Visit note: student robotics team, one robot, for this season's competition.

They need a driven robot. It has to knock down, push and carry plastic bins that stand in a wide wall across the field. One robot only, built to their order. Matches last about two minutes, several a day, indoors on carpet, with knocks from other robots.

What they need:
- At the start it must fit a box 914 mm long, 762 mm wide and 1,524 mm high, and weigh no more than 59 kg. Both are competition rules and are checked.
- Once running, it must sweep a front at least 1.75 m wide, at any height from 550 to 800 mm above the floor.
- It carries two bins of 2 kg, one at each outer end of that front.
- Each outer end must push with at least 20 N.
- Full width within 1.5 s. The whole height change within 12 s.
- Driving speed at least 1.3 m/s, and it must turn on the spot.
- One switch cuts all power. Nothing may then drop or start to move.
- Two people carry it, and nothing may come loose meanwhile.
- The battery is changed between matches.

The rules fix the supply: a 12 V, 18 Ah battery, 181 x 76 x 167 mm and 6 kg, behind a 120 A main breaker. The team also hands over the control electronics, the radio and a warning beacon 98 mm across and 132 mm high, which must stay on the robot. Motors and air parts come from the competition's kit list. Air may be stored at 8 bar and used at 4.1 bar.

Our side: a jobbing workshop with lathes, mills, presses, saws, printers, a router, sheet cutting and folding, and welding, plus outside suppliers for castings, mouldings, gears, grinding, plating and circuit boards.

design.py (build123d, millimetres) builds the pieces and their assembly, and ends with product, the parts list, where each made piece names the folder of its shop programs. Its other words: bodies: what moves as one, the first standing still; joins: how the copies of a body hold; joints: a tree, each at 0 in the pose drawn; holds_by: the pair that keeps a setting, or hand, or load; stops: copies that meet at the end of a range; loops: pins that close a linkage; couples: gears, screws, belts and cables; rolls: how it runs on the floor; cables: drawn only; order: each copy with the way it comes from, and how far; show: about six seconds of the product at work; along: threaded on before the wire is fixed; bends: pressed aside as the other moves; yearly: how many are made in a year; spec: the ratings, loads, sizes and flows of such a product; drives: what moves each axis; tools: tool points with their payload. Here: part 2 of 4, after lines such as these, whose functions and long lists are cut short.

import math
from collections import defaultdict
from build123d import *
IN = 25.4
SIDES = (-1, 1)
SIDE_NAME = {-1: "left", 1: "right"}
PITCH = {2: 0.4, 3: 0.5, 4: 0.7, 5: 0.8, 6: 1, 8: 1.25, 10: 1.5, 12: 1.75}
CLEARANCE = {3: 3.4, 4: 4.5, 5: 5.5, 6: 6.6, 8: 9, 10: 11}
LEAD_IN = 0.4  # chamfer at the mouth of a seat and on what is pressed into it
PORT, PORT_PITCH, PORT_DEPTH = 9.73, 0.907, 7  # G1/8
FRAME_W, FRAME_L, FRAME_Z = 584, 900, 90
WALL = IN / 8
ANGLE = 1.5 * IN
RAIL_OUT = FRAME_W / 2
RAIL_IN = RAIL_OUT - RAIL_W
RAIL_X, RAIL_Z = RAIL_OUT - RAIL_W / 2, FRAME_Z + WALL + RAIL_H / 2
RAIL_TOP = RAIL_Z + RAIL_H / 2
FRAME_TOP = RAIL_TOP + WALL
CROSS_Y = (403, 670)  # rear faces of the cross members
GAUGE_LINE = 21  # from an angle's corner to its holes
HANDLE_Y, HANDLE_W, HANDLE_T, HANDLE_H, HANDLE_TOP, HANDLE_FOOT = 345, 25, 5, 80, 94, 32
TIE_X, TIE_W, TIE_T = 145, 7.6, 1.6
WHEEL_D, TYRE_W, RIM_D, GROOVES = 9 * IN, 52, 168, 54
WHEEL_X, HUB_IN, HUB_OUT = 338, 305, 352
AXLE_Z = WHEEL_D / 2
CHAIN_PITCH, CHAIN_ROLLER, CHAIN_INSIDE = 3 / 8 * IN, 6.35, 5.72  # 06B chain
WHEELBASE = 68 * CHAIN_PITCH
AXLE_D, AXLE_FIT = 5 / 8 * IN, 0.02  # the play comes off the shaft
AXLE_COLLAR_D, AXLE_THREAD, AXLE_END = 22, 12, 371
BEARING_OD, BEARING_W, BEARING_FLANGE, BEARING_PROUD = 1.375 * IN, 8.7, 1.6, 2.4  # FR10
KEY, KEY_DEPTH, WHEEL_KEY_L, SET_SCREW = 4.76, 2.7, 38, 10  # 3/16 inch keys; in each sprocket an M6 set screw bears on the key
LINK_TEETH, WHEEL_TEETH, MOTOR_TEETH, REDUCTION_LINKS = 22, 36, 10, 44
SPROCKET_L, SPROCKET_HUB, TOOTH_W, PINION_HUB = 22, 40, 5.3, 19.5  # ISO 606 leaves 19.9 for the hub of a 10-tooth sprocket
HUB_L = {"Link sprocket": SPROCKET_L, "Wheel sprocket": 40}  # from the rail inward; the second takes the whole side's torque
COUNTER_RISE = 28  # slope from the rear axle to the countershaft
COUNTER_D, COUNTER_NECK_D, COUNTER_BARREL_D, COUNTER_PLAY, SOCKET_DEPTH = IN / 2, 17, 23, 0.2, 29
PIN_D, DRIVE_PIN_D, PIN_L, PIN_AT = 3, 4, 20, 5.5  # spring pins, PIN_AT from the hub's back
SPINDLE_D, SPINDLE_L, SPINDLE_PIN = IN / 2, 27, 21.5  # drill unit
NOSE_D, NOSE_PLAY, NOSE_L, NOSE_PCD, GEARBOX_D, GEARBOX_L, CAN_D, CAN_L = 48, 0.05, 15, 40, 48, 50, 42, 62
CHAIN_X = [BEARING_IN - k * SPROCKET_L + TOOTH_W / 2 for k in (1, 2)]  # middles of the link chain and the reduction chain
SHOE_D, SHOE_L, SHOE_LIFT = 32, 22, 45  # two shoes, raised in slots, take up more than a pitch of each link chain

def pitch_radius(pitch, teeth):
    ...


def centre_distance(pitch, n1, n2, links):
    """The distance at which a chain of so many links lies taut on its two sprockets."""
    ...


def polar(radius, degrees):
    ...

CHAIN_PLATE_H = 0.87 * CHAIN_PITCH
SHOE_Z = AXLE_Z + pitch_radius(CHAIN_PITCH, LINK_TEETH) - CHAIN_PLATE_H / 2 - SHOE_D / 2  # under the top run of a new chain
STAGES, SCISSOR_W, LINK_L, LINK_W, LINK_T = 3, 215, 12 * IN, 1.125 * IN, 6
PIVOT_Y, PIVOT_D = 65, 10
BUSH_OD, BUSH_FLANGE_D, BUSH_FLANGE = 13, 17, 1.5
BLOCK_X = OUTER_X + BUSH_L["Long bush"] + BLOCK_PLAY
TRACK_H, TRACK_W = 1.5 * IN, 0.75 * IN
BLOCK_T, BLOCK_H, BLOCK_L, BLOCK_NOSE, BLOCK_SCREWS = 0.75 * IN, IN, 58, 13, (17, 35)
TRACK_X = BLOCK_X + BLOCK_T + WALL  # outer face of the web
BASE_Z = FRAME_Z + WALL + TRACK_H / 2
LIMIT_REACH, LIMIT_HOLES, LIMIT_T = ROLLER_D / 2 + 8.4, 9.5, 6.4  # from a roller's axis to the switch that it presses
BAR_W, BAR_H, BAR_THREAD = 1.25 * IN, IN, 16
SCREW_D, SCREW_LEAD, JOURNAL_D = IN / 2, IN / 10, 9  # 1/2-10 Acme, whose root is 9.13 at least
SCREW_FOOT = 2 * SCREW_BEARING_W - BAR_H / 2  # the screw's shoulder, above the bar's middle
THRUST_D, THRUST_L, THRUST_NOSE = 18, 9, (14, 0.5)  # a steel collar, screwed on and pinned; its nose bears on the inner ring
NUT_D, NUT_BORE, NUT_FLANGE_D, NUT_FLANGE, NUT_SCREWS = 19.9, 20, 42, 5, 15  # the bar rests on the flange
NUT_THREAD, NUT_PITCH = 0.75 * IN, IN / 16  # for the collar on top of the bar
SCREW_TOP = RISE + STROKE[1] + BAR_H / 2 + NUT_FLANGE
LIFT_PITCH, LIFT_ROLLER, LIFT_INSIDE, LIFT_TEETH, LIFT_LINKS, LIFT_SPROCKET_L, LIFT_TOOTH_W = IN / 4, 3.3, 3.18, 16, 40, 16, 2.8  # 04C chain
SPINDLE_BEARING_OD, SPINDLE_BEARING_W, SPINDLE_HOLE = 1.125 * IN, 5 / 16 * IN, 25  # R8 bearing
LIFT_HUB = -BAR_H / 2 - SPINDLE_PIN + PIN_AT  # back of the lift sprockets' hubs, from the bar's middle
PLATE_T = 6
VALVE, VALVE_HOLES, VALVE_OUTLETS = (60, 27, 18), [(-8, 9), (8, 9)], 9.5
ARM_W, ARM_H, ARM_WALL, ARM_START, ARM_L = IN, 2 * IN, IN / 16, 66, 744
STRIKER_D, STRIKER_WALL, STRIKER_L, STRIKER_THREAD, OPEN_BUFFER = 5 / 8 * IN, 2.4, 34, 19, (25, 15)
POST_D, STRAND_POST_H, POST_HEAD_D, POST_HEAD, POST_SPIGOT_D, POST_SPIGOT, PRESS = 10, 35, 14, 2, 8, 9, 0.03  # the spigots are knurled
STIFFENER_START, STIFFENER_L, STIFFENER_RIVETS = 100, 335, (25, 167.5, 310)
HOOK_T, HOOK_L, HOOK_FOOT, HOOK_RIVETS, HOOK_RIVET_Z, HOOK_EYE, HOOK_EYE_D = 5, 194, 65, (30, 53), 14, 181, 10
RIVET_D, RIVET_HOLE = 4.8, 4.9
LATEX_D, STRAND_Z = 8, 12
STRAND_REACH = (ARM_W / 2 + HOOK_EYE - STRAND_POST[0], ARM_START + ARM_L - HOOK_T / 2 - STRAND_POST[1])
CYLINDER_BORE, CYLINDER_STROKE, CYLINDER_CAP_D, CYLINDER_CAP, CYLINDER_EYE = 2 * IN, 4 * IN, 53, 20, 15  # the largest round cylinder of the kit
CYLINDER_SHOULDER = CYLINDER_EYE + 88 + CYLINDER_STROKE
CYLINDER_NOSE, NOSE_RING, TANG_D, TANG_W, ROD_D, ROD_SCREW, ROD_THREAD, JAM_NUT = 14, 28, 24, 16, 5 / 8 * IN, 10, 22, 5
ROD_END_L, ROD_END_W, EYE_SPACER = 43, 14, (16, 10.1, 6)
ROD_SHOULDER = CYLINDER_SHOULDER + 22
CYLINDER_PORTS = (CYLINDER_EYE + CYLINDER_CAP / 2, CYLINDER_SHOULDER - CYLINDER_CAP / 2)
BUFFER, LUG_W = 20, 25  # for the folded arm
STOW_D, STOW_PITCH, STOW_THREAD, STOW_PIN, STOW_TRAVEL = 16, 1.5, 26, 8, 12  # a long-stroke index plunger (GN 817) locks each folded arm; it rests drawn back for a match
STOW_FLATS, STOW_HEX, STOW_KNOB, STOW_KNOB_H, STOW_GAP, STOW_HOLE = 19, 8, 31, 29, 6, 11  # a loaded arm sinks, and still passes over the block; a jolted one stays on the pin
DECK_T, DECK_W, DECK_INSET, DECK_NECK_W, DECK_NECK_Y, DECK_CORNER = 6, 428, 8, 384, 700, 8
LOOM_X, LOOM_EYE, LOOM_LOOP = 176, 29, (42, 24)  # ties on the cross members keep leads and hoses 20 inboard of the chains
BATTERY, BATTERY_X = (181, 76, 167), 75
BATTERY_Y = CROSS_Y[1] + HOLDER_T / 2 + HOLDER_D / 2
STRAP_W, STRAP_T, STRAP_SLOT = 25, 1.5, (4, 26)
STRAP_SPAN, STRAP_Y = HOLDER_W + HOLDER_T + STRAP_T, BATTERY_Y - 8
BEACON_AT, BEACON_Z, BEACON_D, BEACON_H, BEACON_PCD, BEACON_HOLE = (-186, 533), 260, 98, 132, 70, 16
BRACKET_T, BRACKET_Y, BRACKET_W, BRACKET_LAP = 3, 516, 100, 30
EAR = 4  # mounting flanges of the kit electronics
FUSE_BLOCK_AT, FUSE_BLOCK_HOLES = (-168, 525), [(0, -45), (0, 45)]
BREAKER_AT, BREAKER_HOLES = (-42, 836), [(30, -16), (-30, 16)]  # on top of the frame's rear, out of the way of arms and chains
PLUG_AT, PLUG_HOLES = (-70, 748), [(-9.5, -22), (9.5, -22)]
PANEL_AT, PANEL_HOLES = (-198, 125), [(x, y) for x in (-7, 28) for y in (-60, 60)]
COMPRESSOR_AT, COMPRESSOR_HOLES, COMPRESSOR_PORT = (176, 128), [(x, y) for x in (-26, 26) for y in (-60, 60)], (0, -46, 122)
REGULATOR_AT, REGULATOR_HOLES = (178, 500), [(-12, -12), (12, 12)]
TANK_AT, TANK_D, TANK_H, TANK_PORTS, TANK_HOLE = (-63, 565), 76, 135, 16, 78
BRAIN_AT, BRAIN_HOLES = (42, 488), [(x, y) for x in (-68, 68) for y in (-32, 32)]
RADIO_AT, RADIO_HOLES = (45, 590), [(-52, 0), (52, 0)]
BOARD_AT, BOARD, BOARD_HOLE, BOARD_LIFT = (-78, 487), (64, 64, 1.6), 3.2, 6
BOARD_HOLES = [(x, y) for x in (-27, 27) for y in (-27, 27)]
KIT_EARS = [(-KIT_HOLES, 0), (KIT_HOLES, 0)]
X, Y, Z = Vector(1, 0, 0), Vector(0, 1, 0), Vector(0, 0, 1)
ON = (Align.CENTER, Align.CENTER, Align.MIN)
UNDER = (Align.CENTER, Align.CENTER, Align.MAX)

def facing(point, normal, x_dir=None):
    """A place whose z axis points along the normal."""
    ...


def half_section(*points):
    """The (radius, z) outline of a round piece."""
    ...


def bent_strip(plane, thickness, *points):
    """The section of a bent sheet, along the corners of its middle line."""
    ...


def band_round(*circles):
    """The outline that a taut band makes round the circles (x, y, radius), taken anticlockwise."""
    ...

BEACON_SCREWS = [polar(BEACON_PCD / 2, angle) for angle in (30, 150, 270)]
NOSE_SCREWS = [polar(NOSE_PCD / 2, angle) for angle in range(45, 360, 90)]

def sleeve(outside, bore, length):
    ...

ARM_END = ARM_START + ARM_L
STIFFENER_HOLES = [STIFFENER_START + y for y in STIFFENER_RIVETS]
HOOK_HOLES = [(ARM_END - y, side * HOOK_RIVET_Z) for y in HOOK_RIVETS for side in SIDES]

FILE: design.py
def make_stiffener():
    with BuildPart() as strip:
        with Locations((0, STIFFENER_START)):
            Box(ARM_W, STIFFENER_L, WALL, align=(Align.CENTER, Align.MIN, Align.MIN))
        with Locations(*[(0, y) for y in STIFFENER_HOLES]):
            Hole(RIVET_HOLE / 2)
    return strip.part


HOOK_LINE = [(ARM_W / 2 + HOOK_T / 2, ARM_END - HOOK_FOOT), (ARM_W / 2 + HOOK_T / 2, ARM_END - HOOK_T / 2), (ARM_W / 2 + HOOK_L, ARM_END - HOOK_T / 2)]


def make_hook():
    with BuildPart() as hook:
        extrude(bent_strip(Plane.XY, HOOK_T, *HOOK_LINE), amount=ARM_H / 2, both=True)
        with Locations(*[facing((ARM_W / 2, y, z), X) for y, z in HOOK_HOLES]):
            Hole(RIVET_HOLE / 2, 2 * HOOK_T)
        with Locations(*[facing((ARM_W / 2 + HOOK_EYE, ARM_END, side * STRAND_Z), Y) for side in SIDES]):
            Hole(HOOK_EYE_D / 2)
    return hook.part


def make_switch_board():
    with BuildPart() as board:
        Box(*BOARD, align=ON)
        with Locations(*BOARD_HOLES):
            Hole(BOARD_HOLE / 2)
    return board.part


# ---------------------------------------------------------------- standard parts

CAP_HEAD = {2: (3.8, 2, 1.5), 3: (5.5, 3, 2.5), 4: (7, 4, 3), 5: (8.5, 5, 4), 6: (10, 6, 5)}  # ISO 4762: across, high, key
BUTTON_HEAD = {5: (9.5, 2.75, 3), 6: (10.5, 3.3, 4), 8: (14, 4.4, 5), 10: (17.5, 5.5, 6)}  # ISO 7380
LOCK_NUT = {3: (5.5, 2.4, 4), 4: (7, 3.2, 5), 5: (8, 4.7, 6.2), 6: (10, 5.2, 7), 8: (13, 6.8, 9.2), 12: (18, 10.8, 14.4)}  # ISO 10511: flats, hexagon, high
WASHER = {5: (10, 5.3, 1), 6: (12, 6.4, 1.6), 8: (16, 8.4, 1.6), 10: (20, 10.5, 2), 12: (24, 13, 2.5)}  # ISO 7089
STOP_WASHER, DECK_WASHER = (18, 6.4, 1.6), (15, 5.3, 1.2)  # ISO 7093
SHOULDER = (8, 13, 6.25, 2.8, 16, 7, 5)  # ISO 7379, size 10: thread, its length, neck, its length, head, its height, key


def hexagon(flats, height, z=0):
    with BuildPart() as prism:
        with BuildSketch(Plane.XY.offset(z)):
            RegularPolygon(flats / 2, 6, major_radius=False)
        extrude(amount=height)
    return prism.part


def shank(size, length):
    """The (radius, z) corners at the tip of a screw's thread, from its chamfer to the axis."""
    tip = 0.6 * PITCH[size]
    return (size / 2, tip - length), (size / 2 - tip, -length), (0, -length)


def cap_screw(size, length):
    across, high, key = CAP_HEAD[size]
    with BuildPart() as screw:
        revolve(half_section((0, high), (0.46 * across, high), (across / 2, 0.9 * high), (across / 2, 0), (size / 2, 0), *shank(size, length)), Axis.Z)
        add(hexagon(key, high, 0.45 * high), mode=Mode.SUBTRACT)
    return screw.part


def button_screw(size, length):
    across, high, key = BUTTON_HEAD[size]
    with BuildPart() as screw:
        with BuildSketch(Plane.XZ):
            with BuildLine():
                Polyline((across / 2, 0.15 * high), (across / 2, 0), (size / 2, 0), *shank(size, length), (0, high), (0.62 * key, high))
                RadiusArc((0.62 * key, high), (across / 2, 0.15 * high), 0.6 * across)
            make_face()
        revolve(axis=Axis.Z)
        add(hexagon(key, high, 0.35 * high), mode=Mode.SUBTRACT)
    return screw.part


def make_countersunk_screw():
    with BuildPart() as screw:
        revolve(half_section((0, 0), (6.7, 0), (3, -3.7), *shank(6, 20)), Axis.Z)
        add(hexagon(4, 2.2, -2.2), mode=Mode.SUBTRACT)
    return screw.part


def make_set_screw():
    with BuildPart() as screw:
        revolve(half_section((0, 0), (3, 0), *shank(6, SET_SCREW)), Axis.Z)
        add(hexagon(3, 4, -4), mode=Mode.SUBTRACT)
    return screw.part


def shoulder_screw(length):
    thread, thread_l, neck, neck_l, head, head_h, key = SHOULDER
    top, shoulder = length + head_h, PIVOT_D / 2 - 0.01
    with BuildPart() as screw:
        revolve(half_section(
            (0, top), (head / 2 - 0.6, top), (head / 2, top - 0.6), (head / 2, length), (shoulder, length), (shoulder, 0),
            (neck / 2, 0), (neck / 2, -neck_l), (thread / 2, -neck_l), *shank(thread, thread_l),
        ), Axis.Z)
        add(hexagon(key, head_h, top - 0.6 * head_h), mode=Mode.SUBTRACT)
    return screw.part


def nut(size, flats, high, collar=0):
    with BuildPart() as body:
        add(hexagon(flats, high))
        if collar:
            Cylinder(0.48 * flats, collar, align=ON)
        Hole(size / 2)
    return body.part


def lock_nut(size):
    return nut(size, *LOCK_NUT[size])


def blind_rivet(grip):
    with BuildPart() as rivet:
        back = -grip - RIVET_D
        revolve(half_section((0, 0.6), (1.5, 0.6), (1.5, 2), (3.5, 1.6), (5.05, 0.7), (5.05, 0), (RIVET_D / 2, 0), (RIVET_D / 2, -grip), (3.5, -grip - 0.2), (3.5, -grip - 2.5), (2.5, back), (0, back)), Axis.Z)
    return rivet.part


def spring_pin(diameter):
    with BuildPart() as pin:
        Cylinder(diameter / 2, PIN_L)
        Hole(0.3 * diameter)
        Box(diameter, 0.3, PIN_L, align=(Align.MIN, Align.CENTER, Align.CENTER), mode=Mode.SUBTRACT)
    return pin.part


def make_stow_plunger():
    """Its origin lies under the hexagon."""
    with BuildPart() as body:
        Cylinder(STOW_D / 2, STOW_THREAD, align=UNDER)
        chamfer(body.edges().group_by(Axis.Z)[0], 0.6 * STOW_PITCH)
        add(hexagon(STOW_FLATS, STOW_HEX))
        Hole(STOW_PIN / 2 + 0.03)
    return body.part


def make_stow_pin():
    """With the pin out."""
    low, r = STOW_HEX + 0.3, STOW_KNOB / 2  # the knob's underside
    with BuildPart() as plunger:
        with Locations((0, 0, -STOW_THREAD - STOW_TRAVEL)):
            Cylinder(STOW_PIN / 2, STOW_THREAD + STOW_TRAVEL + low + 1, align=ON)
        chamfer(plunger.edges().group_by(Axis.Z)[0], 0.08 * STOW_PIN)
        with BuildSketch(Plane.XZ):
            with BuildLine():
                neck = Spline((0.62 * r, low), (0.94 * r, low + 0.55 * STOW_KNOB_H), tangents=((-0.1, 1), (1, 0.9)))
                rim = ThreePointArc(neck @ 1, (r, low + 0.65 * STOW_KNOB_H), (0.93 * r, low + 0.76 * STOW_KNOB_H))
                crown = Spline(rim @ 1, (0, low + STOW_KNOB_H), tangents=((-0.6, 0.5), (-1, 0)))
                Polyline(crown @ 1, (0, low), neck @ 0)
            make_face()
        revolve(axis=Axis.Z)
    return plunger.part


def circlip(groove, width, thickness):
    with BuildPart() as ring:
        with BuildSketch():
            with Locations((0, 0.2 * width)):
                Circle(groove / 2 + 0.8 * width)
            with Locations((0, -groove / 2 - 0.7 * width)):
                RectangleRounded(4.4 * width, 1.8 * width, 0.6 * width)
            Circle(groove / 2, mode=Mode.SUBTRACT)
            Rectangle(width, 2 * groove, align=(Align.CENTER, Align.MAX), mode=Mode.SUBTRACT)
        extrude(amount=thickness)
    return ring.part


def parallel_key(length):
    with BuildPart() as key:
        with BuildSketch():
            SlotOverall(length, KEY)
        extrude(amount=KEY)
    return key.part


def flanged_bush(length):
    bore, outside = PIVOT_D / 2 + 0.02, BUSH_OD / 2 + 0.02
    with BuildPart() as bush:
        revolve(half_section((bore, -length), (outside, -length), (outside, 0), (BUSH_FLANGE_D / 2, 0), (BUSH_FLANGE_D / 2, BUSH_FLANGE), (bore, BUSH_FLANGE)), Axis.Z)
        chamfer([*bush.edges().group_by(Axis.Z)[0], bush.edges().group_by(Axis.Z)[-1].sort_by(SortBy.RADIUS)[0]], LEAD_IN)
    return bush.part


def bearing_ring(outside, bore, width):
    with BuildPart() as ring:
        add(sleeve(outside, bore, width))
        chamfer(ring.edges().filter_by(GeomType.CIRCLE).group_by(SortBy.RADIUS)[-1], 0.3)
    return ring.part


def make_axle_bearing_outer():
    """z = 0 lies under the flange."""
    bore, back = AXLE_COLLAR_D / 2 + 0.1, BEARING_FLANGE - BEARING_W
    with BuildPart() as ring:
        revolve(half_section((bore, back), (BEARING_OD / 2, back), (BEARING_OD / 2, 0), (0.75 * IN, 0), (0.75 * IN, BEARING_FLANGE), (bore, BEARING_FLANGE)), Axis.Z)
        chamfer(ring.edges().group_by(Axis.Z)[0].sort_by(SortBy.RADIUS)[-1], LEAD_IN)
    return ring.part


def make_axle_bearing_inner():
    with BuildPart() as ring:
        with Locations((0, 0, BEARING_PROUD)):
            Cylinder(AXLE_COLLAR_D / 2, BEARING_W - BEARING_FLANGE + BEARING_PROUD, align=UNDER)
        Hole(AXLE_D / 2)
    return ring.part


# ---------------------------------------------------------------- wheels and transmission

HUB_D, RIM_W, RIM_T, SPOKES, SPOKE_W, SPOKE_T, WEB_T = 44, 46, 9, 6, 13, 26, 3
TYRE_SHOULDER, GROOVE_W, GROOVE_DEPTH, GROOVE_REACH = 13, 3.5, 2.5, 12
INSERT_FLATS, INSERT_D, INSERT_NECK = 28, 24, 4  # the keyway is in a metal insert
KEY_TOP = AXLE_D / 2 - KEY_DEPTH + KEY
KEYWAY_TO = KEY_TOP + 0.2


def keyed_bore(length):
    with BuildPart() as bore:
        Cylinder(AXLE_D / 2, length)
        Box(KEYWAY_TO, KEY, length, align=(Align.MIN, Align.CENTER, Align.CENTER))
    return bore.part


def insert_blank():
    with BuildPart() as blank:
        with Locations((0, 0, HUB_IN - WHEEL_X)):
            Cylinder(INSERT_D / 2, HUB_OUT - HUB_IN, align=ON)
            add(hexagon(INSERT_FLATS, HUB_OUT - HUB_IN - 2 * INSERT_NECK, INSERT_NECK))
    return blank.part


def make_wheel_insert():
    with BuildPart() as insert:
        add(insert_blank())
        add(keyed_bore(2 * TYRE_W + HUB_D), mode=Mode.SUBTRACT)
    return insert.part


def make_wheel_centre():
    with BuildPart() as wheel:
        Cylinder(RIM_D / 2, RIM_W)
        Hole(RIM_D / 2 - RIM_T)
        Cylinder(RIM_D / 2 - RIM_T, WEB_T)
        with PolarLocations(0, SPOKES, start_angle=30):
            Box(RIM_D / 2 - RIM_T / 2, SPOKE_W, SPOKE_T, align=(Align.MIN, Align.CENTER, Align.CENTER))
        with Locations((0, 0, HUB_IN - WHEEL_X)):
            Cylinder(HUB_D / 2, HUB_OUT - HUB_IN, align=ON)
        add(insert_blank(), mode=Mode.SUBTRACT)
        Hole(INSERT_D / 2)
    return wheel.part


def tyre_section(inset):
    with BuildSketch(Plane.XZ) as section:
        with Locations((RIM_D / 2, 0)):
            Rectangle((WHEEL_D - RIM_D) / 2 - inset, TYRE_W - 2 * inset, align=(Align.MIN, Align.CENTER))
        fillet(section.vertices().group_by(Axis.X)[-1], TYRE_SHOULDER - inset)
    return section.sketch


def make_tyre():
    with BuildPart() as groove:
        with Locations((WHEEL_D / 2 - GROOVE_REACH, 0)):
            Box(2 * GROOVE_REACH, GROOVE_W, 2 * TYRE_W, align=(Align.MIN, Align.CENTER, Align.CENTER))
        extrude(tyre_section(GROOVE_DEPTH), amount=GROOVE_W, both=True, mode=Mode.SUBTRACT)
    with BuildPart() as tyre:
        revolve(tyre_section(0), Axis.Z)
        with PolarLocations(0, GROOVES, start_angle=180 / GROOVES):
            add(groove.part, mode=Mode.SUBTRACT)
    return tyre.part


SET_SCREW_AT = {"Link sprocket": 14, "Wheel sprocket": 9}  # from the hub's inboard face


def sprocket(pitch, roller, teeth, width, hub, length, teeth_at=0, pinned=None, set_screw=None):
    """The hub stands on z = 0; pinned is its bore and its pin, else it is keyed, with a set screw at that height."""
    radius, seat = pitch_radius(pitch, teeth), roller / 2 + 0.1
    with BuildPart() as wheel:
        with BuildSketch(Plane.XY.offset(teeth_at)):
            Circle(radius + 0.3 * pitch)
            with PolarLocations(radius, teeth):
                add(band_round((0, 0, seat), (pitch, 0, seat + 0.5 * pitch)), mode=Mode.SUBTRACT)
        extrude(amount=width)
        Cylinder(hub / 2, length, align=ON)
        if pinned:
            Hole(pinned[0] / 2)
            with Locations(facing((0, 0, length - PIN_AT), X)):
                Hole(pinned[1] / 2)
        else:
            add(keyed_bore(2 * length), mode=Mode.SUBTRACT)
            with Locations(facing((hub / 2, 0, set_screw), X)):
                Hole(6 / 2, hub / 2)  # M6
    return wheel.part


def keyed_sprocket(name, teeth):
    length = HUB_L[name]
    return sprocket(CHAIN_PITCH, CHAIN_ROLLER, teeth, TOOTH_W, SPROCKET_HUB, length, length - SPROCKET_L, set_screw=SET_SCREW_AT[name])


def make_link_sprocket():
    return keyed_sprocket("Link sprocket", LINK_TEETH)


def make_wheel_sprocket():
    return keyed_sprocket("Wheel sprocket", WHEEL_TEETH)


def make_motor_sprocket():
    return sprocket(CHAIN_PITCH, CHAIN_ROLLER, MOTOR_TEETH, TOOTH_W, PINION_HUB, SPROCKET_L, pinned=(COUNTER_D, DRIVE_PIN_D))


def lift_sprocket(bore, pin):
    return sprocket(LIFT_PITCH, LIFT_ROLLER, LIFT_TEETH, LIFT_TOOTH_W, PIN_L + 1, LIFT_SPROCKET_L, pinned=(bore, pin))


def chain_pins(pitch, n1, n2, links, seat):
    """The pins of a chain from a sprocket at the origin, with a seat at the given angle, to one on +x; and the angle of a seat there."""
    r1, r2, distance = pitch_radius(pitch, n1), pitch_radius(pitch, n2), centre_distance(pitch, n1, n2, links)
    leave = math.degrees(math.acos((r1 - r2) / distance))
    wrap1, wrap2 = (180 - leave) * n1 / 180, leave * n2 / 180
    run = (links - wrap1 - wrap2) / 2
    first = (seat - leave) * n1 / 360 % 1

    def on_first(u):
        return Vector(polar(r1, leave + u * 360 / n1))

    def on_second(u):
        return Vector(polar(r2, u * 360 / n2 - leave)) + (distance, 0)

    def pin(u):
        if u < wrap1:
            return on_first(u)
        if u < wrap1 + run:
            return on_first(wrap1) + (on_second(0) - on_first(wrap1)) * (u - wrap1) / run
        if u < links - run:
            return on_second(u - wrap1 - run)
        return on_first(0) + (on_second(wrap2) - on_first(0)) * (links - u) / run

    return [pin(first + k) for k in range(links)], (first - wrap1 - run) % 1 * 360 / n2 - leave


def chain(pitch, roller, inside, n1, n2, links, seat):
    """As new, with its tensioner at the slack end."""  # the pins' riveted ends are left off
    pins, _ = chain_pins(pitch, n1, n2, links, seat)
    distance, plate, waist, high = centre_distance(pitch, n1, n2, links), 0.13 * pitch, 0.37 * pitch, CHAIN_PLATE_H * pitch / CHAIN_PITCH

    def loop(grow):
        return band_round((0, 0, pitch_radius(pitch, n1) + grow), (distance, 0, pitch_radius(pitch, n2) + grow))

    with BuildPart() as loop_of_links:
        with BuildSketch(Plane.XY.offset(inside / 2)):
            add(loop(waist))
            add(loop(-waist), mode=Mode.SUBTRACT)
        extrude(amount=plate)
        with BuildSketch(Plane.XY.offset(inside / 2 + plate)):
            with Locations(*[Location((a + b) / 2, math.degrees(math.atan2((b - a).Y, (b - a).X))) for a, b in zip(pins[::2], pins[1::2])]):
                SlotCenterToCenter(pitch, high)
        extrude(amount=plate)
        mirror(about=Plane.XY)
        with Locations(*pins):
            Cylinder(roller / 2, inside)
    return loop_of_links.part


LINK_CHAIN = (LINK_TEETH, LINK_TEETH, round(2 * WHEELBASE / CHAIN_PITCH) + LINK_TEETH, 90)
REDUCTION_CHAIN = (WHEEL_TEETH, MOTOR_TEETH, REDUCTION_LINKS, 90 - COUNTER_RISE)
LIFT_CHAIN = (LIFT_TEETH, LIFT_TEETH, LIFT_LINKS, 90)


# The drill unit's spindle stands up from the face of its nose, z = 0
SPINDLE_INSIDE, NOSE_THREAD = 12, 13
CAN_END = -NOSE_L - GEARBOX_L - CAN_L
TAB_Z, TAB_TIP, TAB_T, TAB_GRIP, MOTOR_TABS = CAN_END + 7, CAN_D / 2 + 8, 0.8, 0.2, ((-6, 6.3), (6, 4.8))  # their unlike widths key the plug
MOTOR_PLUG, MOTOR_PLUG_X = (14, 22, 11), CAN_D / 2 + 1
MOTOR_LEADS = [(MOTOR_PLUG_X + MOTOR_PLUG[0], y, TAB_Z) for y, _ in MOTOR_TABS]


def make_drill_gearbox():
    with BuildPart() as gearbox:
        Cylinder((NOSE_D - NOSE_PLAY) / 2, NOSE_L, align=UNDER)
        chamfer(gearbox.edges().group_by(Axis.Z)[-1], LEAD_IN)
        with Locations((0, 0, -NOSE_L)):
            Cylinder(GEARBOX_D / 2, GEARBOX_L, align=UNDER)
        chamfer(gearbox.edges().group_by(Axis.Z)[0], 1.5)
        Hole(SPINDLE_D / 2 + 0.05, SPINDLE_INSIDE + 0.5)
        Hole(SPINDLE_HOLE / 2, 0.5)
        with Locations(*NOSE_SCREWS):
            Hole(4 / 2, NOSE_THREAD)
    return gearbox.part


def make_drill_motor():
    with BuildPart() as motor:
        with Locations((0, 0, CAN_END)):
            Cylinder(CAN_D / 2, CAN_L, align=ON)
        fillet(motor.edges().group_by(Axis.Z)[0], 2)
        with Locations((0, 0, CAN_END + 20)):
            with PolarLocations(CAN_D / 2, 4, start_angle=45):
                Box(4, 9, 10, mode=Mode.SUBTRACT)  # cooling slots
        for y, width in MOTOR_TABS:
            with Locations((TAB_TIP, y, TAB_Z)):
                Box(12, TAB_T, width, align=(Align.MAX, Align.CENTER, Align.CENTER))
    return motor.part


def make_motor_plug():
    with BuildPart() as plug:
        with Locations((MOTOR_PLUG_X, 0, TAB_Z)):
            Box(*MOTOR_PLUG, align=(Align.MIN, Align.CENTER, Align.CENTER))
        fillet(plug.edges().filter_by(Axis.X), 2)
        for y, width in MOTOR_TABS:
            with Locations((TAB_TIP, y, TAB_Z)):
                Box(12, TAB_T - TAB_GRIP, width - TAB_GRIP, align=(Align.MAX, Align.CENTER, Align.CENTER), mode=Mode.SUBTRACT)
    return plug.part


def make_drill_spindle():
    with BuildPart() as spindle:
        with Locations((0, 0, SPINDLE_L)):
            Cylinder((SPINDLE_D - AXLE_FIT) / 2, SPINDLE_L + SPINDLE_INSIDE, align=UNDER)
        chamfer(spindle.edges().group_by(Axis.Z)[-1], LEAD_IN)
        Cylinder(SPINDLE_D / 2, SPINDLE_BEARING_W, align=ON)  # seat for a bearing
        with Locations(facing((0, 0, SPINDLE_PIN), X)):
            Hole(DRIVE_PIN_D / 2)
    return spindle.part


SCREW_CLIP_D, SCREW_CLIP_T, SCREW_THREAD = 8.6, 1, 17


def make_lead_screw():
    """Its origin lies in the middle of the screw bar."""  # the Acme thread is drawn plain
    foot, groove = LIFT_HUB - LIFT_SPROCKET_L, -BAR_H / 2
    with BuildPart() as screw:
        revolve(half_section(
            (0, foot), (JOURNAL_D / 2, foot), (JOURNAL_D / 2, groove - 1.1), (SCREW_CLIP_D / 2, groove - 1.1), (SCREW_CLIP_D / 2, groove), (JOURNAL_D / 2, groove),
            (JOURNAL_D / 2, SCREW_FOOT), (SCREW_D / 2, SCREW_FOOT), (SCREW_D / 2, SCREW_TOP), (0, SCREW_TOP),
        ), Axis.Z)
        with Locations(facing((0, 0, LIFT_HUB - PIN_AT), X)):
            Hole(PIN_D / 2)
        with Locations((0, 0, SCREW_TOP)):
            Hole(6 / 2, SCREW_THREAD)
    return screw.part


def make_thrust_collar():
    """It lies as on the screw, whose shoulder is faced with it."""
    (nose, proud), bore, outside = THRUST_NOSE, SCREW_D / 2, THRUST_D / 2
    outline = [(bore, 0), (nose / 2, 0), (nose / 2, proud), (outside, proud), (outside, THRUST_L), (bore, THRUST_L)]
    with BuildPart() as collar:
        revolve(half_section(*[(r, SCREW_FOOT + z) for r, z in outline]), Axis.Z)
    return collar.part


def make_lead_nut():
    """Its origin lies on top of the flange, under the bar."""
    with BuildPart() as lead_nut:
        Cylinder(NUT_FLANGE_D / 2, NUT_FLANGE, align=UNDER)
        Cylinder(NUT_D / 2, BAR_H - 0.5, align=ON)
        Cylinder(NUT_THREAD / 2, BAR_H + NUT_FLANGE, align=ON)
        Hole(SCREW_D / 2 + 0.05)
        with GridLocations(2 * NUT_SCREWS, 0, 2, 1):
            Hole(CLEARANCE[5] / 2)
    return lead_nut.part


def make_nut_collar():
    return sleeve(NUT_FLANGE_D, NUT_THREAD, NUT_FLANGE)


# ---------------------------------------------------------------- air

FITTING_H, FITTING_THREAD, ELBOW_H, ELBOW_TOP, ELBOW_REACH, HOSE_D = 19, 6, 14, 20.4, 21, 6
NEEDLE_D, NEEDLE_H, NEEDLE_NUT, NEEDLE_KNOB_D, NEEDLE_KNOB_H = 4, 6, (8, 2.5), 9, 4
BARREL_D, CAP_FLAT, ROD_TAIL = CYLINDER_BORE + 1.8, 25.5, 60


def make_cylinder_barrel():
    """Its origin is the rear pin; the rod leaves along x, and the ports face -y."""
    with BuildPart() as barrel:
        cap, tube = CYLINDER_CAP_D / 2, BARREL_D / 2
        front, rear = CYLINDER_SHOULDER - CYLINDER_CAP, CYLINDER_EYE + CYLINDER_CAP
        with BuildSketch():
            Polygon(
                (CYLINDER_EYE, 0), (CYLINDER_EYE, cap), (rear, cap), (rear, tube), (front, tube), (front, cap), (CYLINDER_SHOULDER, cap), (CYLINDER_SHOULDER, NOSE_RING / 2),
                (CYLINDER_SHOULDER + CYLINDER_NOSE, NOSE_RING / 2), (CYLINDER_SHOULDER + CYLINDER_NOSE, ROD_D / 2 + 0.05), (ROD_TAIL - 1, ROD_D / 2 + 0.05), (ROD_TAIL - 1, 0), align=None,
            )
        revolve(axis=Axis.X)
        with BuildSketch():
            Circle(TANG_D / 2)
            Rectangle(CYLINDER_EYE, TANG_D, align=(Align.MIN, Align.CENTER))
            Circle(PIVOT_D / 2 + 0.03, mode=Mode.SUBTRACT)
        extrude(amount=TANG_W / 2 - 0.15, both=True)
        with Locations(*[facing((x, -CAP_FLAT, 0), -Y, X) for x in CYLINDER_PORTS]):
            Box(CYLINDER_CAP, CYLINDER_CAP_D, 2, align=ON, mode=Mode.SUBTRACT)
            Hole(PORT / 2, PORT_DEPTH)
    return barrel.part


def make_cylinder_rod():
    with BuildPart() as rod:
        with Locations(facing((ROD_TAIL, 0, 0), X)):
            Cylinder(ROD_D / 2, ROD_SHOULDER - ROD_TAIL, align=ON)
            Cylinder(ROD_SCREW / 2, ROD_SHOULDER + ROD_THREAD - ROD_TAIL, align=ON)
    return rod.part


BALL_D = 19


def make_rod_end():
    """Its origin is the ball's centre; the shank points along -x."""
    with BuildPart() as eye:
        Cylinder(13, 10.5)
        with Locations(facing((-ROD_END_L, 0, 0), X, Y)):
            Cylinder(7.5, ROD_END_L - 12, align=ON)
            add(hexagon(17, 6.5))
            Hole(ROD_SCREW / 2, 20)
        Sphere(BALL_D / 2 + 0.03, mode=Mode.SUBTRACT)
    return eye.part


def make_rod_end_ball():
    with BuildPart() as ball:
        Sphere(BALL_D / 2)
        Box(BALL_D, BALL_D, ROD_END_W, mode=Mode.INTERSECT)
        Hole(10 / 2)
    return ball.part


REED_AT, REED, REED_PLUG, BAND_W, BAND_T = 80, (22, 7, 6), (5.6, 14), 8, 0.6
REED_Z = BARREL_D / 2 + BAND_T


def make_reed_switch():
    with BuildPart() as switch:
        with Locations((0, 0, REED_Z)):
            Box(*REED, align=ON)
    return switch.part


def make_reed_plug():
    with BuildPart() as plug:
        with Locations(facing((-REED[0] / 2, 0, REED_Z + REED[2] / 2), -X)):
            Cylinder(REED_PLUG[0] / 2, REED_PLUG[1], align=ON)
    return plug.part


def make_push_in_fitting():
    with BuildPart() as fitting:
        add(hexagon(13, 5))
        Cylinder(5.9, FITTING_H - 2.5, align=ON)
        Cylinder(5, FITTING_H, align=ON)
        Cylinder(PORT / 2, FITTING_THREAD, align=UNDER)
        Hole(2.25)
    return fitting.part


def make_push_in_elbow():
    with BuildPart() as elbow:
        add(hexagon(13, 5))
        Cylinder(5.5, ELBOW_TOP, align=ON)
        Cylinder(PORT / 2, FITTING_THREAD, align=UNDER)
        with Locations(facing((0, 0, ELBOW_H), X)):
            Cylinder(6, ELBOW_REACH, align=ON)
            Cylinder(2.1, ELBOW_REACH, align=ON, mode=Mode.SUBTRACT)
        with Locations((0, 0, ELBOW_H)):
            Cylinder(2.1, ELBOW_H + FITTING_THREAD, align=UNDER, mode=Mode.SUBTRACT)
    return elbow.part


def make_throttle_elbow():
    """Its needle meters the air into the cylinder, and its check valve lets the air out freely."""
    with BuildPart() as throttle:
        add(make_push_in_elbow())
        with Locations((0, 0, ELBOW_TOP)):
            add(hexagon(*NEEDLE_NUT))  # locks the needle
            Cylinder(NEEDLE_D / 2, NEEDLE_H, align=ON)
        with Locations((0, 0, ELBOW_TOP + NEEDLE_H)):
            Cylinder(NEEDLE_KNOB_D / 2, NEEDLE_KNOB_H, align=ON)
    return throttle.part


VALVE_PORTS = [((0, VALVE[1] / 2, VALVE[2] / 2), Y), *[((side * VALVE_OUTLETS, -VALVE[1] / 2, VALVE[2] / 2), -Y) for side in SIDES]]
COIL_X, COIL, COIL_PLUG = VALVE[0] / 2 + 25, 26, (16, 15, 15)


def make_valve_body():
    """It lies on z = 0, with the supply at +y, the outlets at -y and both coils at +x."""
    with BuildPart() as body:
        Box(*VALVE, align=ON)
        with Locations(*[facing((side * 18, VALVE[1] / 2, VALVE[2] / 2), Y) for side in SIDES]):
            Cone(5.5, 4, 10, align=ON)  # silencers
            Cylinder(2, 20, align=ON)  # their throttle screws set the arm's speed, out and in
        with Locations(*[facing(*port) for port in VALVE_PORTS]):
            Hole(PORT / 2, PORT_DEPTH)
        with Locations(*VALVE_HOLES):
            Hole(1.65)
    return body.part


def make_valve_coil():
    with BuildPart() as coil:
        with Locations((VALVE[0] / 2, 0, VALVE[2] / 2)):
            Box(12, 20, VALVE[2] - 1, align=(Align.MIN, Align.CENTER, Align.CENTER))
        with Locations((COIL_X, 0, VALVE[2] / 2)):
            with GridLocations(0, COIL / 2 + 0.5, 1, 2):
                Box(COIL, COIL / 2 - 0.5, VALVE[2] - 1)  # one opens the arm, the other folds it
    return coil.part


def make_valve_plug():
    with BuildPart() as plug:
        with Locations((COIL_X, COIL / 2, VALVE[2] / 2)):
            Box(*COIL_PLUG, align=(Align.CENTER, Align.MIN, Align.CENTER))
        chamfer(plug.edges().filter_by(Axis.Y).group_by(Axis.Z)[-1], 3)  # keys it
    return plug.part


PUMP_MOTOR_D, PUMP_AXIS = 62, 38
PUMP_LEADS = [(side * 8, 54, PUMP_AXIS + 12) for side in SIDES]


def make_compressor():
    _, y, top = COMPRESSOR_PORT
    with BuildPart() as pump:
        with BuildSketch():
            RectangleRounded(66, 134, 6)
        extrude(amount=EAR)
        Box(36, 90, PUMP_AXIS, align=ON)
        with Locations(facing((0, 0, PUMP_AXIS), Y)):
            Cylinder(PUMP_MOTOR_D / 2, 2 * PUMP_LEADS[0][1])
        with Locations((0, y, PUMP_AXIS)):
            Cylinder(15, top - PUMP_AXIS, align=ON)
        with Locations(*[(0, y, z) for z in range(76, top, 8)]):
            Box(38, 38, 4, align=ON)  # fins
        with Locations(COMPRESSOR_PORT):
            Hole(PORT / 2, PORT_DEPTH)
        with Locations(*COMPRESSOR_HOLES):
            Hole(CLEARANCE[5] / 2)
    return pump.part


MANIFOLD, MANIFOLD_Y, MANIFOLD_Z = (20, 76, 20), 14, 18
MANIFOLD_PORTS = {
    "gauge": ((0, 38, MANIFOLD_Z + MANIFOLD[2]), Z),
    "relief": ((0, -14, MANIFOLD_Z + MANIFOLD[2]), Z),
    "switch": ((0, MANIFOLD_Y + MANIFOLD[1] / 2, MANIFOLD_Z + MANIFOLD[2] / 2), Y),
    "outlet": ((MANIFOLD[0] / 2, 6, MANIFOLD_Z + MANIFOLD[2] / 2), X),
}

def make_manifold():
    with BuildPart() as manifold:
        add(hexagon(14, MANIFOLD_Z))
        Cylinder(PORT / 2, FITTING_THREAD, align=UNDER)
        with Locations((0, MANIFOLD_Y, MANIFOLD_Z)):
            Box(*MANIFOLD, align=ON)
        with Locations(*[facing(*port) for port in MANIFOLD_PORTS.values()]):
            Hole(PORT / 2, PORT_DEPTH)
    return manifold.part


GAUGE_D, GAUGE_Z = 39, 26


def make_gauge_case():
    with BuildPart() as gauge:
        Cylinder(PORT / 2, FITTING_THREAD, align=UNDER)
        Box(14, 14, 10, align=ON)
        with Locations(facing((0, 9.5, GAUGE_Z), -Y)):
            Cylinder(GAUGE_D / 2, 26, align=ON)
        with Locations(facing((0, -16.5, GAUGE_Z), -Y)):
            Hole(GAUGE_D / 2 - 2, 4)
    return gauge.part


def make_gauge_dial():
    with BuildPart() as dial:
        with Locations(facing((0, -12.5, GAUGE_Z), -Y)):
            Cylinder(GAUGE_D / 2 - 2, 1, align=ON)
    return dial.part


def port_plug(diameter, height):
    """A relief valve or a pressure switch."""
    with BuildPart() as plug:
        Cylinder(PORT / 2, FITTING_THREAD, align=UNDER)
        add(hexagon(14, 6))
        with Locations((0, 0, 6)):
            Cylinder(diameter / 2, height - 6, align=ON)
        chamfer(plug.edges().group_by(Axis.Z)[-1], 1)
    return plug.part


PRESSURE_SWITCH_H, FOOT_THREAD = 40, 12
TANK_MOUTHS = [((0, side * TANK_PORTS, TANK_H), Z) for side in SIDES]
REGULATOR = (40, 40, 42)
REGULATOR_PORTS = [((0, 20, 26), Y), ((-10, -20, 26), -Y), ((10, -20, 26), -Y)]


def make_air_tank():
    with BuildPart() as tank:
        Cylinder(TANK_D / 2, TANK_H, align=ON)
        fillet(tank.edges().filter_by(GeomType.CIRCLE), 5)
        with Locations(*[facing(*port) for port in TANK_MOUTHS]):
            Hole(PORT / 2, PORT_DEPTH)
        Hole(5 / 2, FOOT_THREAD)
    return tank.part


def make_regulator():
    with BuildPart() as regulator:
        Box(*REGULATOR, align=ON)
        Cylinder(16, 78, align=ON)
        chamfer(regulator.edges().group_by(Axis.Z)[-1], 2)
        with Locations(*[facing(*port) for port in REGULATOR_PORTS]):
            Hole(PORT / 2, PORT_DEPTH)
        with Locations(*REGULATOR_HOLES):
            Hole(5 / 2, FOOT_THREAD)
    return regulator.part


# ---------------------------------------------------------------- electrics
# Each unit stands on z = 0, and the leads end on its posts; sizes of the 2003 kit

SPEED_POSTS = {"supply": [(side * 12, 27, 22) for side in SIDES], "motor": [(side * 12, -27, 22) for side in SIDES], "signal": [(0, -27, 22)]}
RELAY_POSTS = {"supply": [(side * 12, 21, 30) for side in SIDES], "load": [(side * 12, -21, 30) for side in SIDES], "signal": [(0, 0, 30)]}
BLOCK_ROWS = (-30, -15, 0, 15)
BLOCK_POSTS = {"supply": [(side * 13, 30, 30) for side in SIDES], "plus": [(17, y, 30) for y in BLOCK_ROWS], "minus": [(-17, y, 30) for y in BLOCK_ROWS]}
MAINS_D, MOTOR_D, WIRE_D, VALVE_D, SIGNAL_D = 8, 5, 3, 2, 2.5  # 6, 10, 16 and 20 AWG; two- and three-core signal cable
BREAKER_STUD, BATTERY_POST, BOOT_GRIP = 10, (12, 12, 10), 0.8
BREAKER_POSTS = [(29, 10, 20), (-29, -10, 20)]
BATTERY_POSTS = [(side * 75, 24, BATTERY[2] + BATTERY_POST[2]) for side in SIDES]
PLUG, PANEL, BRAIN, RADIO = (37, 81, 16), (80, 135, 30), (120, 88, 26), (88, 50, 22)
PANEL_FLOOR, BRAIN_SOCKET, RADIO_SOCKET, AERIAL = 6, BRAIN[2] + 3, (0, -12, RADIO[2] + 6), (32, 12, 85)
BRAIN_POSTS = {
    "supply": [(-50, y, BRAIN_SOCKET) for y in (-32, -24)],
    "speed": [(50, y, BRAIN_SOCKET) for y in (30, 15, 0)],
    "relays": [(x, -34, BRAIN_SOCKET) for x in (-20, -5, 10, 25)],
    "inputs": [(-50, 25, BRAIN_SOCKET)],
    "radio": [(0, 34, BRAIN_SOCKET)],
}


def kit_unit(body, ears, posts, post_d=7):
    with BuildPart() as unit:
        with BuildSketch():
            add(band_round(*[(x, y, 6) for x, y in sorted(ears, key=lambda p: math.atan2(p[1], p[0]))]))
        extrude(amount=EAR)
        Box(*body, align=ON)
        fillet(unit.edges().group_by(Axis.Z)[-1], 1.5)
        for x, y, z in posts:
            with Locations((x, y)):
                Cylinder(post_d / 2, z, align=ON)
        with Locations(*ears):
            Hole(CLEARANCE[4] / 2)
    return unit.part


def make_speed_controller():
    with BuildPart() as controller:
        add(kit_unit((42, 68, 16), KIT_EARS, sum(SPEED_POSTS.values(), [])))
        Box(40, 40, 50, align=ON)  # fan
        with Locations((0, 0, 50)):
            Hole(18, 8)
            Cylinder(9, 8, align=UNDER)
    return controller.part


def make_relay():
    return kit_unit((42, 56, 24), KIT_EARS, sum(RELAY_POSTS.values(), []))


def make_fuse_block():
    with BuildPart() as block:
        add(kit_unit((50, 78, 22), FUSE_BLOCK_HOLES, sum(BLOCK_POSTS.values(), []), 8))
        with Locations(*[(0, y) for y in BLOCK_ROWS]):
            Box(20, 9, 48, align=ON)  # 40 A breakers
    return block.part


def make_main_breaker():
    with BuildPart() as breaker:
        with BuildSketch():
            RectangleRounded(74, 48, 5)
        extrude(amount=EAR)
        Box(42, 46, 34, align=ON)
        Cylinder(6, 42, align=ON)  # the button that cuts all power
        with Locations(*[post[:2] for post in BREAKER_POSTS]):
            Cylinder(BREAKER_STUD / 2, BREAKER_POSTS[0][2], align=ON)
        with Locations(*BREAKER_HOLES):
            Hole(CLEARANCE[4] / 2)
    return breaker.part


def make_battery_plug():
    with BuildPart() as plug:
        Box(*PLUG, align=ON)
        chamfer(plug.edges().filter_by(Axis.Y), 1.5)
        with Locations(*PLUG_HOLES):
            Hole(CLEARANCE[3] / 2)
    return plug.part


def make_breaker_panel():
    with BuildPart() as panel:
        Box(*PANEL, align=ON)
        fillet(panel.edges().filter_by(Axis.Z), 4)
        with Locations((0, 0, PANEL[2])):
            Box(PANEL[0] - 16, PANEL[1] - 36, 6, mode=Mode.SUBTRACT)
            with GridLocations(28, 22, 2, 4):
                Box(20, 8, 6, align=UNDER)  # 20 A breakers
            with Locations(*PANEL_HOLES):
                CounterBoreHole(CLEARANCE[5] / 2, 5, PANEL[2] - PANEL_FLOOR)
    return panel.part


def make_robot_controller():
    return kit_unit(BRAIN, BRAIN_HOLES, sum(BRAIN_POSTS.values(), []))


def make_radio():
    return kit_unit(RADIO, RADIO_HOLES, [AERIAL, RADIO_SOCKET], 8)


def make_battery():
    with BuildPart() as battery:
        Box(*BATTERY, align=ON)
        fillet(battery.edges().filter_by(Axis.Z), 4)
        with Locations(*BATTERY_POSTS):
            Box(*BATTERY_POST, align=UNDER)
    return battery.part


def make_battery_strap():
    low, high = -DECK_T, BATTERY[2]
    with BuildPart() as strap:
        with BuildSketch(Plane.XZ):
            with Locations((0, (low + high) / 2)):
                RectangleRounded(STRAP_SPAN + STRAP_T, high - low + 2 * STRAP_T, STRAP_T)
                Rectangle(STRAP_SPAN - STRAP_T, high - low, mode=Mode.SUBTRACT)
        extrude(amount=STRAP_W / 2, both=True)
    return strap.part


BEACON_BASE, LENS_T, LENS_TOP_D, LENS_ROUND = 20, 2, 88, 36
GROMMET_D, GROMMET_BORE, GROMMET_LIP, GROMMET_BARB, BEACON_RECESS = 20, 11, 2, 0.8, 5


def make_beacon_base():
    with BuildPart() as base:
        Cylinder(BEACON_D / 2, BEACON_BASE, align=ON)
        Cylinder(10, BEACON_H / 2, align=ON)  # lamp holder
        Hole(GROMMET_D / 2 + 2, BEACON_RECESS)  # the leads come out here
        with Locations(*BEACON_SCREWS):
            Hole(4 / 2, 15)
    return base.part


def make_grommet():
    """Pushed in from below; z = 0 lies on top of the sheet."""
    bore, neck, flange, under = GROMMET_BORE / 2, BEACON_HOLE / 2, GROMMET_D / 2, -BRACKET_T - GROMMET_LIP
    with BuildPart() as grommet:
        revolve(half_section(
            (bore, under), (flange, under), (flange, -BRACKET_T), (neck, -BRACKET_T), (neck, 0), (neck + GROMMET_BARB, 0), (neck - GROMMET_BARB, GROMMET_LIP), (bore, GROMMET_LIP),
        ), Axis.Z)
    return grommet.part


def make_beacon_lens():
    with BuildPart() as lens:
        for inset, mode in ((0, Mode.ADD), (LENS_T, Mode.SUBTRACT)):
            with BuildSketch(Plane.XZ) as section:
                Polygon((0, BEACON_BASE), (BEACON_D / 2 - inset, BEACON_BASE), (LENS_TOP_D / 2 - inset, BEACON_H - inset), (0, BEACON_H - inset), align=None)
                fillet(section.vertices().group_by(Axis.Y)[-1].sort_by(Axis.X)[-1], LENS_ROUND - inset)
            revolve(axis=Axis.Z, mode=mode)
    return lens.part


def make_beacon_lamp():
    with BuildPart() as lamp:
        with Locations((0, 0, BEACON_H / 2)):
            Cylinder(7.5, 22, align=ON)
            with Locations((0, 0, 28)):
                Sphere(13)
    return lamp.part


LIMIT_CASE, LIMIT_FOOT, LEVER = (19.8, 10.2), 2.9, [(-8.6, 4), (-8.6, 7.9), (7, 11.1)]


def make_limit_switch():
    """Its origin lies between the screws; the lever is at +y."""
    with BuildPart() as switch:
        with Locations((0, -LIMIT_FOOT)):
            Box(*LIMIT_CASE, LIMIT_T, align=(Align.CENTER, Align.MIN, Align.MIN))
        with Locations(*[(x, -LIMIT_FOOT, LIMIT_T / 2) for x in (-8, 0.8, 8)]):
            Box(0.5, 4, 3.2, align=(Align.CENTER, Align.MAX, Align.CENTER))
        with GridLocations(LIMIT_HOLES, 0, 2, 1):
            Hole(1.15)
        add(make_limit_lever(), mode=Mode.SUBTRACT)
    return switch.part


def make_limit_lever():
    with BuildPart() as lever:
        with BuildSketch(Plane.XY.offset(LIMIT_T / 2)):
            Polygon(*LEVER, *[(x + 0.3, y - 0.25) for x, y in LEVER[:0:-1]], (LEVER[0][0] + 0.3, LEVER[0][1]), align=None)
        extrude(amount=1.8, both=True, dir=Z)
    return lever.part


# ---------------------------------------------------------------- rubber and nylon

KNOT_D, EYE_R = 15, (POST_D + LATEX_D) / 2
STRAND_L = math.hypot(*STRAND_REACH)


def tubing(start, end):
    with BuildPart() as run:
        with Locations(facing(start, Vector(end) - start)):
            Cylinder(LATEX_D / 2, (Vector(end) - start).length, align=ON)
    return run.part


def make_latex_strand():
    """A soft fence across the crook of the arm, which cushions a bin and keeps it off the tube: an eye round the post at the origin, and a knot behind the hook."""
    knot = (STRAND_L + HOOK_T + KNOT_D / 4, 0, 0)
    with BuildPart() as strand:
        Torus(EYE_R + 0.2, LATEX_D / 2 + 0.2)
        add(tubing((EYE_R, 0, 0), knot))
        with Locations(knot):
            Sphere(KNOT_D / 2)
    return strand.part


BUFFER_STUD, BUFFER_THREAD = 18, 6


def make_rubber_buffer():
    with BuildPart() as buffer:
        Cylinder(BUFFER / 2, BUFFER, align=ON)
        fillet(buffer.edges().group_by(Axis.Z)[-1], 2)
        Cylinder(6 / 2, BUFFER_STUD, align=UNDER)
    return buffer.part


def make_open_buffer():
    with BuildPart() as buffer:
        Cylinder(OPEN_BUFFER[0] / 2, OPEN_BUFFER[1], align=ON)
        fillet(buffer.edges().group_by(Axis.Z)[-1], 2)
        with Locations(facing((0, 0, 0), -Z)):
            Hole(6 / 2, BUFFER_THREAD)  # M6, in its steel foot
    return buffer.part


def make_battery_boot():
    with BuildPart() as boot:
        with Locations((0, 3)):
            Box(16, 22, 12, align=ON)
        Box(BATTERY_POST[0] - BOOT_GRIP, BATTERY_POST[1] - BOOT_GRIP, BATTERY_POST[2], align=ON, mode=Mode.SUBTRACT)
        with Locations(facing((0, 0, BATTERY_POST[2] / 2), Y)):
            Cylinder(MAINS_D / 2, 16, align=ON, mode=Mode.SUBTRACT)
    return boot.part


def make_stud_boot():
    with BuildPart() as boot:
        Cylinder(BREAKER_STUD / 2 + 1.5, BREAKER_POSTS[0][2] + EAR, align=ON)
        Cylinder((BREAKER_STUD - BOOT_GRIP) / 2, BREAKER_POSTS[0][2] - EAR, align=ON, mode=Mode.SUBTRACT)
        Hole(MAINS_D / 2)
    return boot.part


HARNESS_TIE_AT, HARNESS_TIE_W, HARNESS_TIE_T, HARNESS_LOOP = 74, 4.8, 1.3, 33


def make_harness_tie():
    """One loop grips a link, which lies along z; the other, towards +x, carries the leads and hoses."""
    with BuildPart() as tie:
        with BuildSketch():
            with Locations((-LINK_T / 2 - HARNESS_TIE_T, 0)):
                RectangleRounded(LINK_T + HARNESS_LOOP + 3 * HARNESS_TIE_T, LINK_W + 2 * HARNESS_TIE_T, HARNESS_TIE_T, align=(Align.MIN, Align.CENTER))
            Rectangle(LINK_T, LINK_W, mode=Mode.SUBTRACT)
            with Locations((LINK_T / 2 + HARNESS_TIE_T, 0)):
                Rectangle(HARNESS_LOOP, LINK_W, align=(Align.MIN, Align.CENTER), mode=Mode.SUBTRACT)
        extrude(amount=HARNESS_TIE_W / 2, both=True)
    return tie.part


def make_loom_tie():
    """A tie with an eye for a screw, at the origin; its loop stands above the angle's edge."""
    with BuildPart() as tie:
        with BuildSketch():
            with Locations((0, ANGLE - LOOM_EYE + HARNESS_TIE_T + LOOM_LOOP[1] / 2)):
                RectangleRounded(*[size + 2 * HARNESS_TIE_T for size in LOOM_LOOP], 3)
                RectangleRounded(*LOOM_LOOP, 3 - HARNESS_TIE_T, mode=Mode.SUBTRACT)
        extrude(amount=HARNESS_TIE_W)
        with BuildSketch():
            Circle(HARNESS_TIE_W)
            Rectangle(2 * HARNESS_TIE_W, ANGLE - LOOM_EYE, align=(Align.CENTER, Align.MIN))
        extrude(amount=HARNESS_TIE_T)
        Hole(CLEARANCE[4] / 2)
    return tie.part


def make_cable_tie():
    """Drawn round an angle whose corner lies on the x axis."""
    with BuildPart() as tie:
        with BuildSketch(Plane.YZ):
            inside = Polygon((0, 0), (ANGLE, 0), (ANGLE, WALL), (WALL, ANGLE), (0, ANGLE), align=None)
            offset(amount=TIE_T)
            add(inside, mode=Mode.SUBTRACT)
        extrude(amount=TIE_W / 2, both=True)
    return tie.part


# ---------------------------------------------------------------- where each copy goes, and in what order

PLACES, BODIES, JOINS, ORDER = defaultdict(list), defaultdict(list), [], []
CHASSIS = "chassis"


def xyz(vector):
    return [round(c, 4) for c in Vector(vector)]


def copy(body, piece, place):
    PLACES[piece].append(place)
    BODIES[body].append(f"{piece}-{len(PLACES[piece])}")
    return BODIES[body][-1]


def put(steps, names, way=Z, travel=150, then=()):
    """A step of assembly; its moves are given from the place outward."""
    moves = {"path": [xyz(move) for move in (way * travel, *then)]} if then else {"from": xyz(way), "travel": travel}
    steps.append({"put": names, **moves})


def fit(steps, body, piece, place, way=Z, travel=150, then=()):
    name = copy(body, piece, place)
    put(steps, [name], way, travel, then)
    return name


def thread_on(steps, body, piece, point, way, travel=45, then=()):
    """A screw, nut, washer or ring, which comes along its own axis. Screws in tapped metal get threadlocker, but none near the polycarbonate."""
    return fit(steps, body, piece, facing(point, way), way, travel, then)


def bolt(steps, body, screw, size, point, way, grip, then=()):
    thread_on(steps, body, screw, point, way)
    thread_on(steps, body, f"Lock nut M{size}", Vector(point) - way * grip, -way, 16, then)


def lay_in(steps, body, piece, place, how):
    name = copy(body, piece, place)
    steps.append({"put": [name], "in_place": how})
    return name


def join(kind, name, *others):
    JOINS.extend([name, other, kind] for other in others)


def group(steps, name):
    steps.append({"group": name, "steps": []})
    return steps[-1]["steps"]


SWITCH_LUG_PLACE = facing((TRACK_W - TRACK_X, PIVOT_Y, BASE_Z), X, Y)
SHOE_X = CHAIN_X[0] - SHOE_L / 2


def washered(steps, body, screw, size, point, way):
    thread_on(steps, body, f"Washer M{size}", point, way)
    thread_on(steps, body, screw, Vector(point) + way * WASHER[size][2], way)


def place_pivot_block(steps, body, z, side):
    fit(steps, body, "Pivot block", facing((side * BLOCK_X, PIVOT_Y, z), side * X, Y), -side * X, 40)
    for y in BLOCK_SCREWS:
        thread_on(steps, body, "Button screw M6x16", (side * TRACK_X, PIVOT_Y + y, z), side * X, 30)


def place_frame():
    """TIG welded in a jig, before any bearing or plastic goes on."""
    front_low = fit(ORDER, CHASSIS, "Front bottom angle", Pos(0, 0, FRAME_Z))
    rails = [fit(ORDER, CHASSIS, "Side rail", Pos(side * RAIL_X, FRAME_L / 2, RAIL_Z)) for side in SIDES]
    rear_low = fit(ORDER, CHASSIS, "Rear bottom angle", Pos(0, FRAME_L, FRAME_Z) * Rot(0, 0, 180), Y)
    crosses = [fit(ORDER, CHASSIS, "Cross member", Pos(0, y, FRAME_Z) * Rot(0, 0, 180)) for y in CROSS_Y]
    for side in SIDES:
        bench = group(ORDER, f"{SIDE_NAME[side]} track")
        channel = fit(bench, CHASSIS, "Base track", Pos(side * TRACK_X, PIVOT_Y, BASE_Z) * Rot(0, 90 + 90 * side, 0))
        place_pivot_block(bench, CHASSIS, BASE_Z, side)
        if side < 0:
            join("weld", fit(bench, CHASSIS, "Switch lug", SWITCH_LUG_PLACE, X, 30), channel)
        put(ORDER, [f"@{SIDE_NAME[side]} track"])
        join("weld", channel, front_low, crosses[0])
        for y, cross in zip(CROSS_Y, crosses):
            join("weld", fit(ORDER, CHASSIS, "Shoe lug", facing((side * (SHOE_X - PLATE_T / 2), y - GAUGE_LINE, SHOE_Z), X, Y)), cross)
    front_top = fit(ORDER, CHASSIS, "Front top angle", Pos(0, 0, FRAME_TOP) * Rot(0, 180, 0))
    rear_top = fit(ORDER, CHASSIS, "Rear top angle", Pos(0, FRAME_L, FRAME_TOP) * Rot(180, 0, 0))
    for side, rail in zip(SIDES, rails):
        join("weld", rail, front_low, rear_low, front_top, rear_top, *crosses)
        join("weld", fit(ORDER, CHASSIS, "Handle", Pos(side * RAIL_X, HANDLE_Y, RAIL_TOP + HANDLE_T / 2)), rail)
    join("weld", fit(ORDER, CHASSIS, "Beacon bracket", Pos(BRACKET_T / 2 - RAIL_IN, BRACKET_Y, BEACON_Z - BRACKET_T / 2)), rails[0])
    join("weld", fit(ORDER, CHASSIS, "Battery holder", Pos(BATTERY_X, BATTERY_Y, FRAME_Z), Z, 200), crosses[1])
    join("weld", fit(ORDER, CHASSIS, "Breaker plate", Pos(*BREAKER_AT, FRAME_TOP)), rear_top)
    return rails, front_low, front_top, rear_low, rear_top


def place_bearings(side, rail, body, y):
    for x, way in ((RAIL_OUT, side * X), (RAIL_IN, -side * X)):
        place = facing((side * x, y, AXLE_Z), way)
        rings = [copy(CHASSIS, "Axle bearing outer ring", place), copy(body, "Axle bearing inner ring", place)]
        put(ORDER, rings, way, 12, [Z * 150])
        join("press", rings[0], rail)


def drill_unit(place, case_body, spindle_body, spindle_turn=0):
    return [copy(case_body, "Drill gearbox", place), copy(case_body, "Drill motor", place), copy(spindle_body, "Drill spindle", place * Rot(0, 0, spindle_turn))]


def pin_through(steps, body, piece, place, shaft):
    join("press", fit(steps, body, piece, place * Rot(0, 90, 0), place.x_axis.direction, 30), shaft)
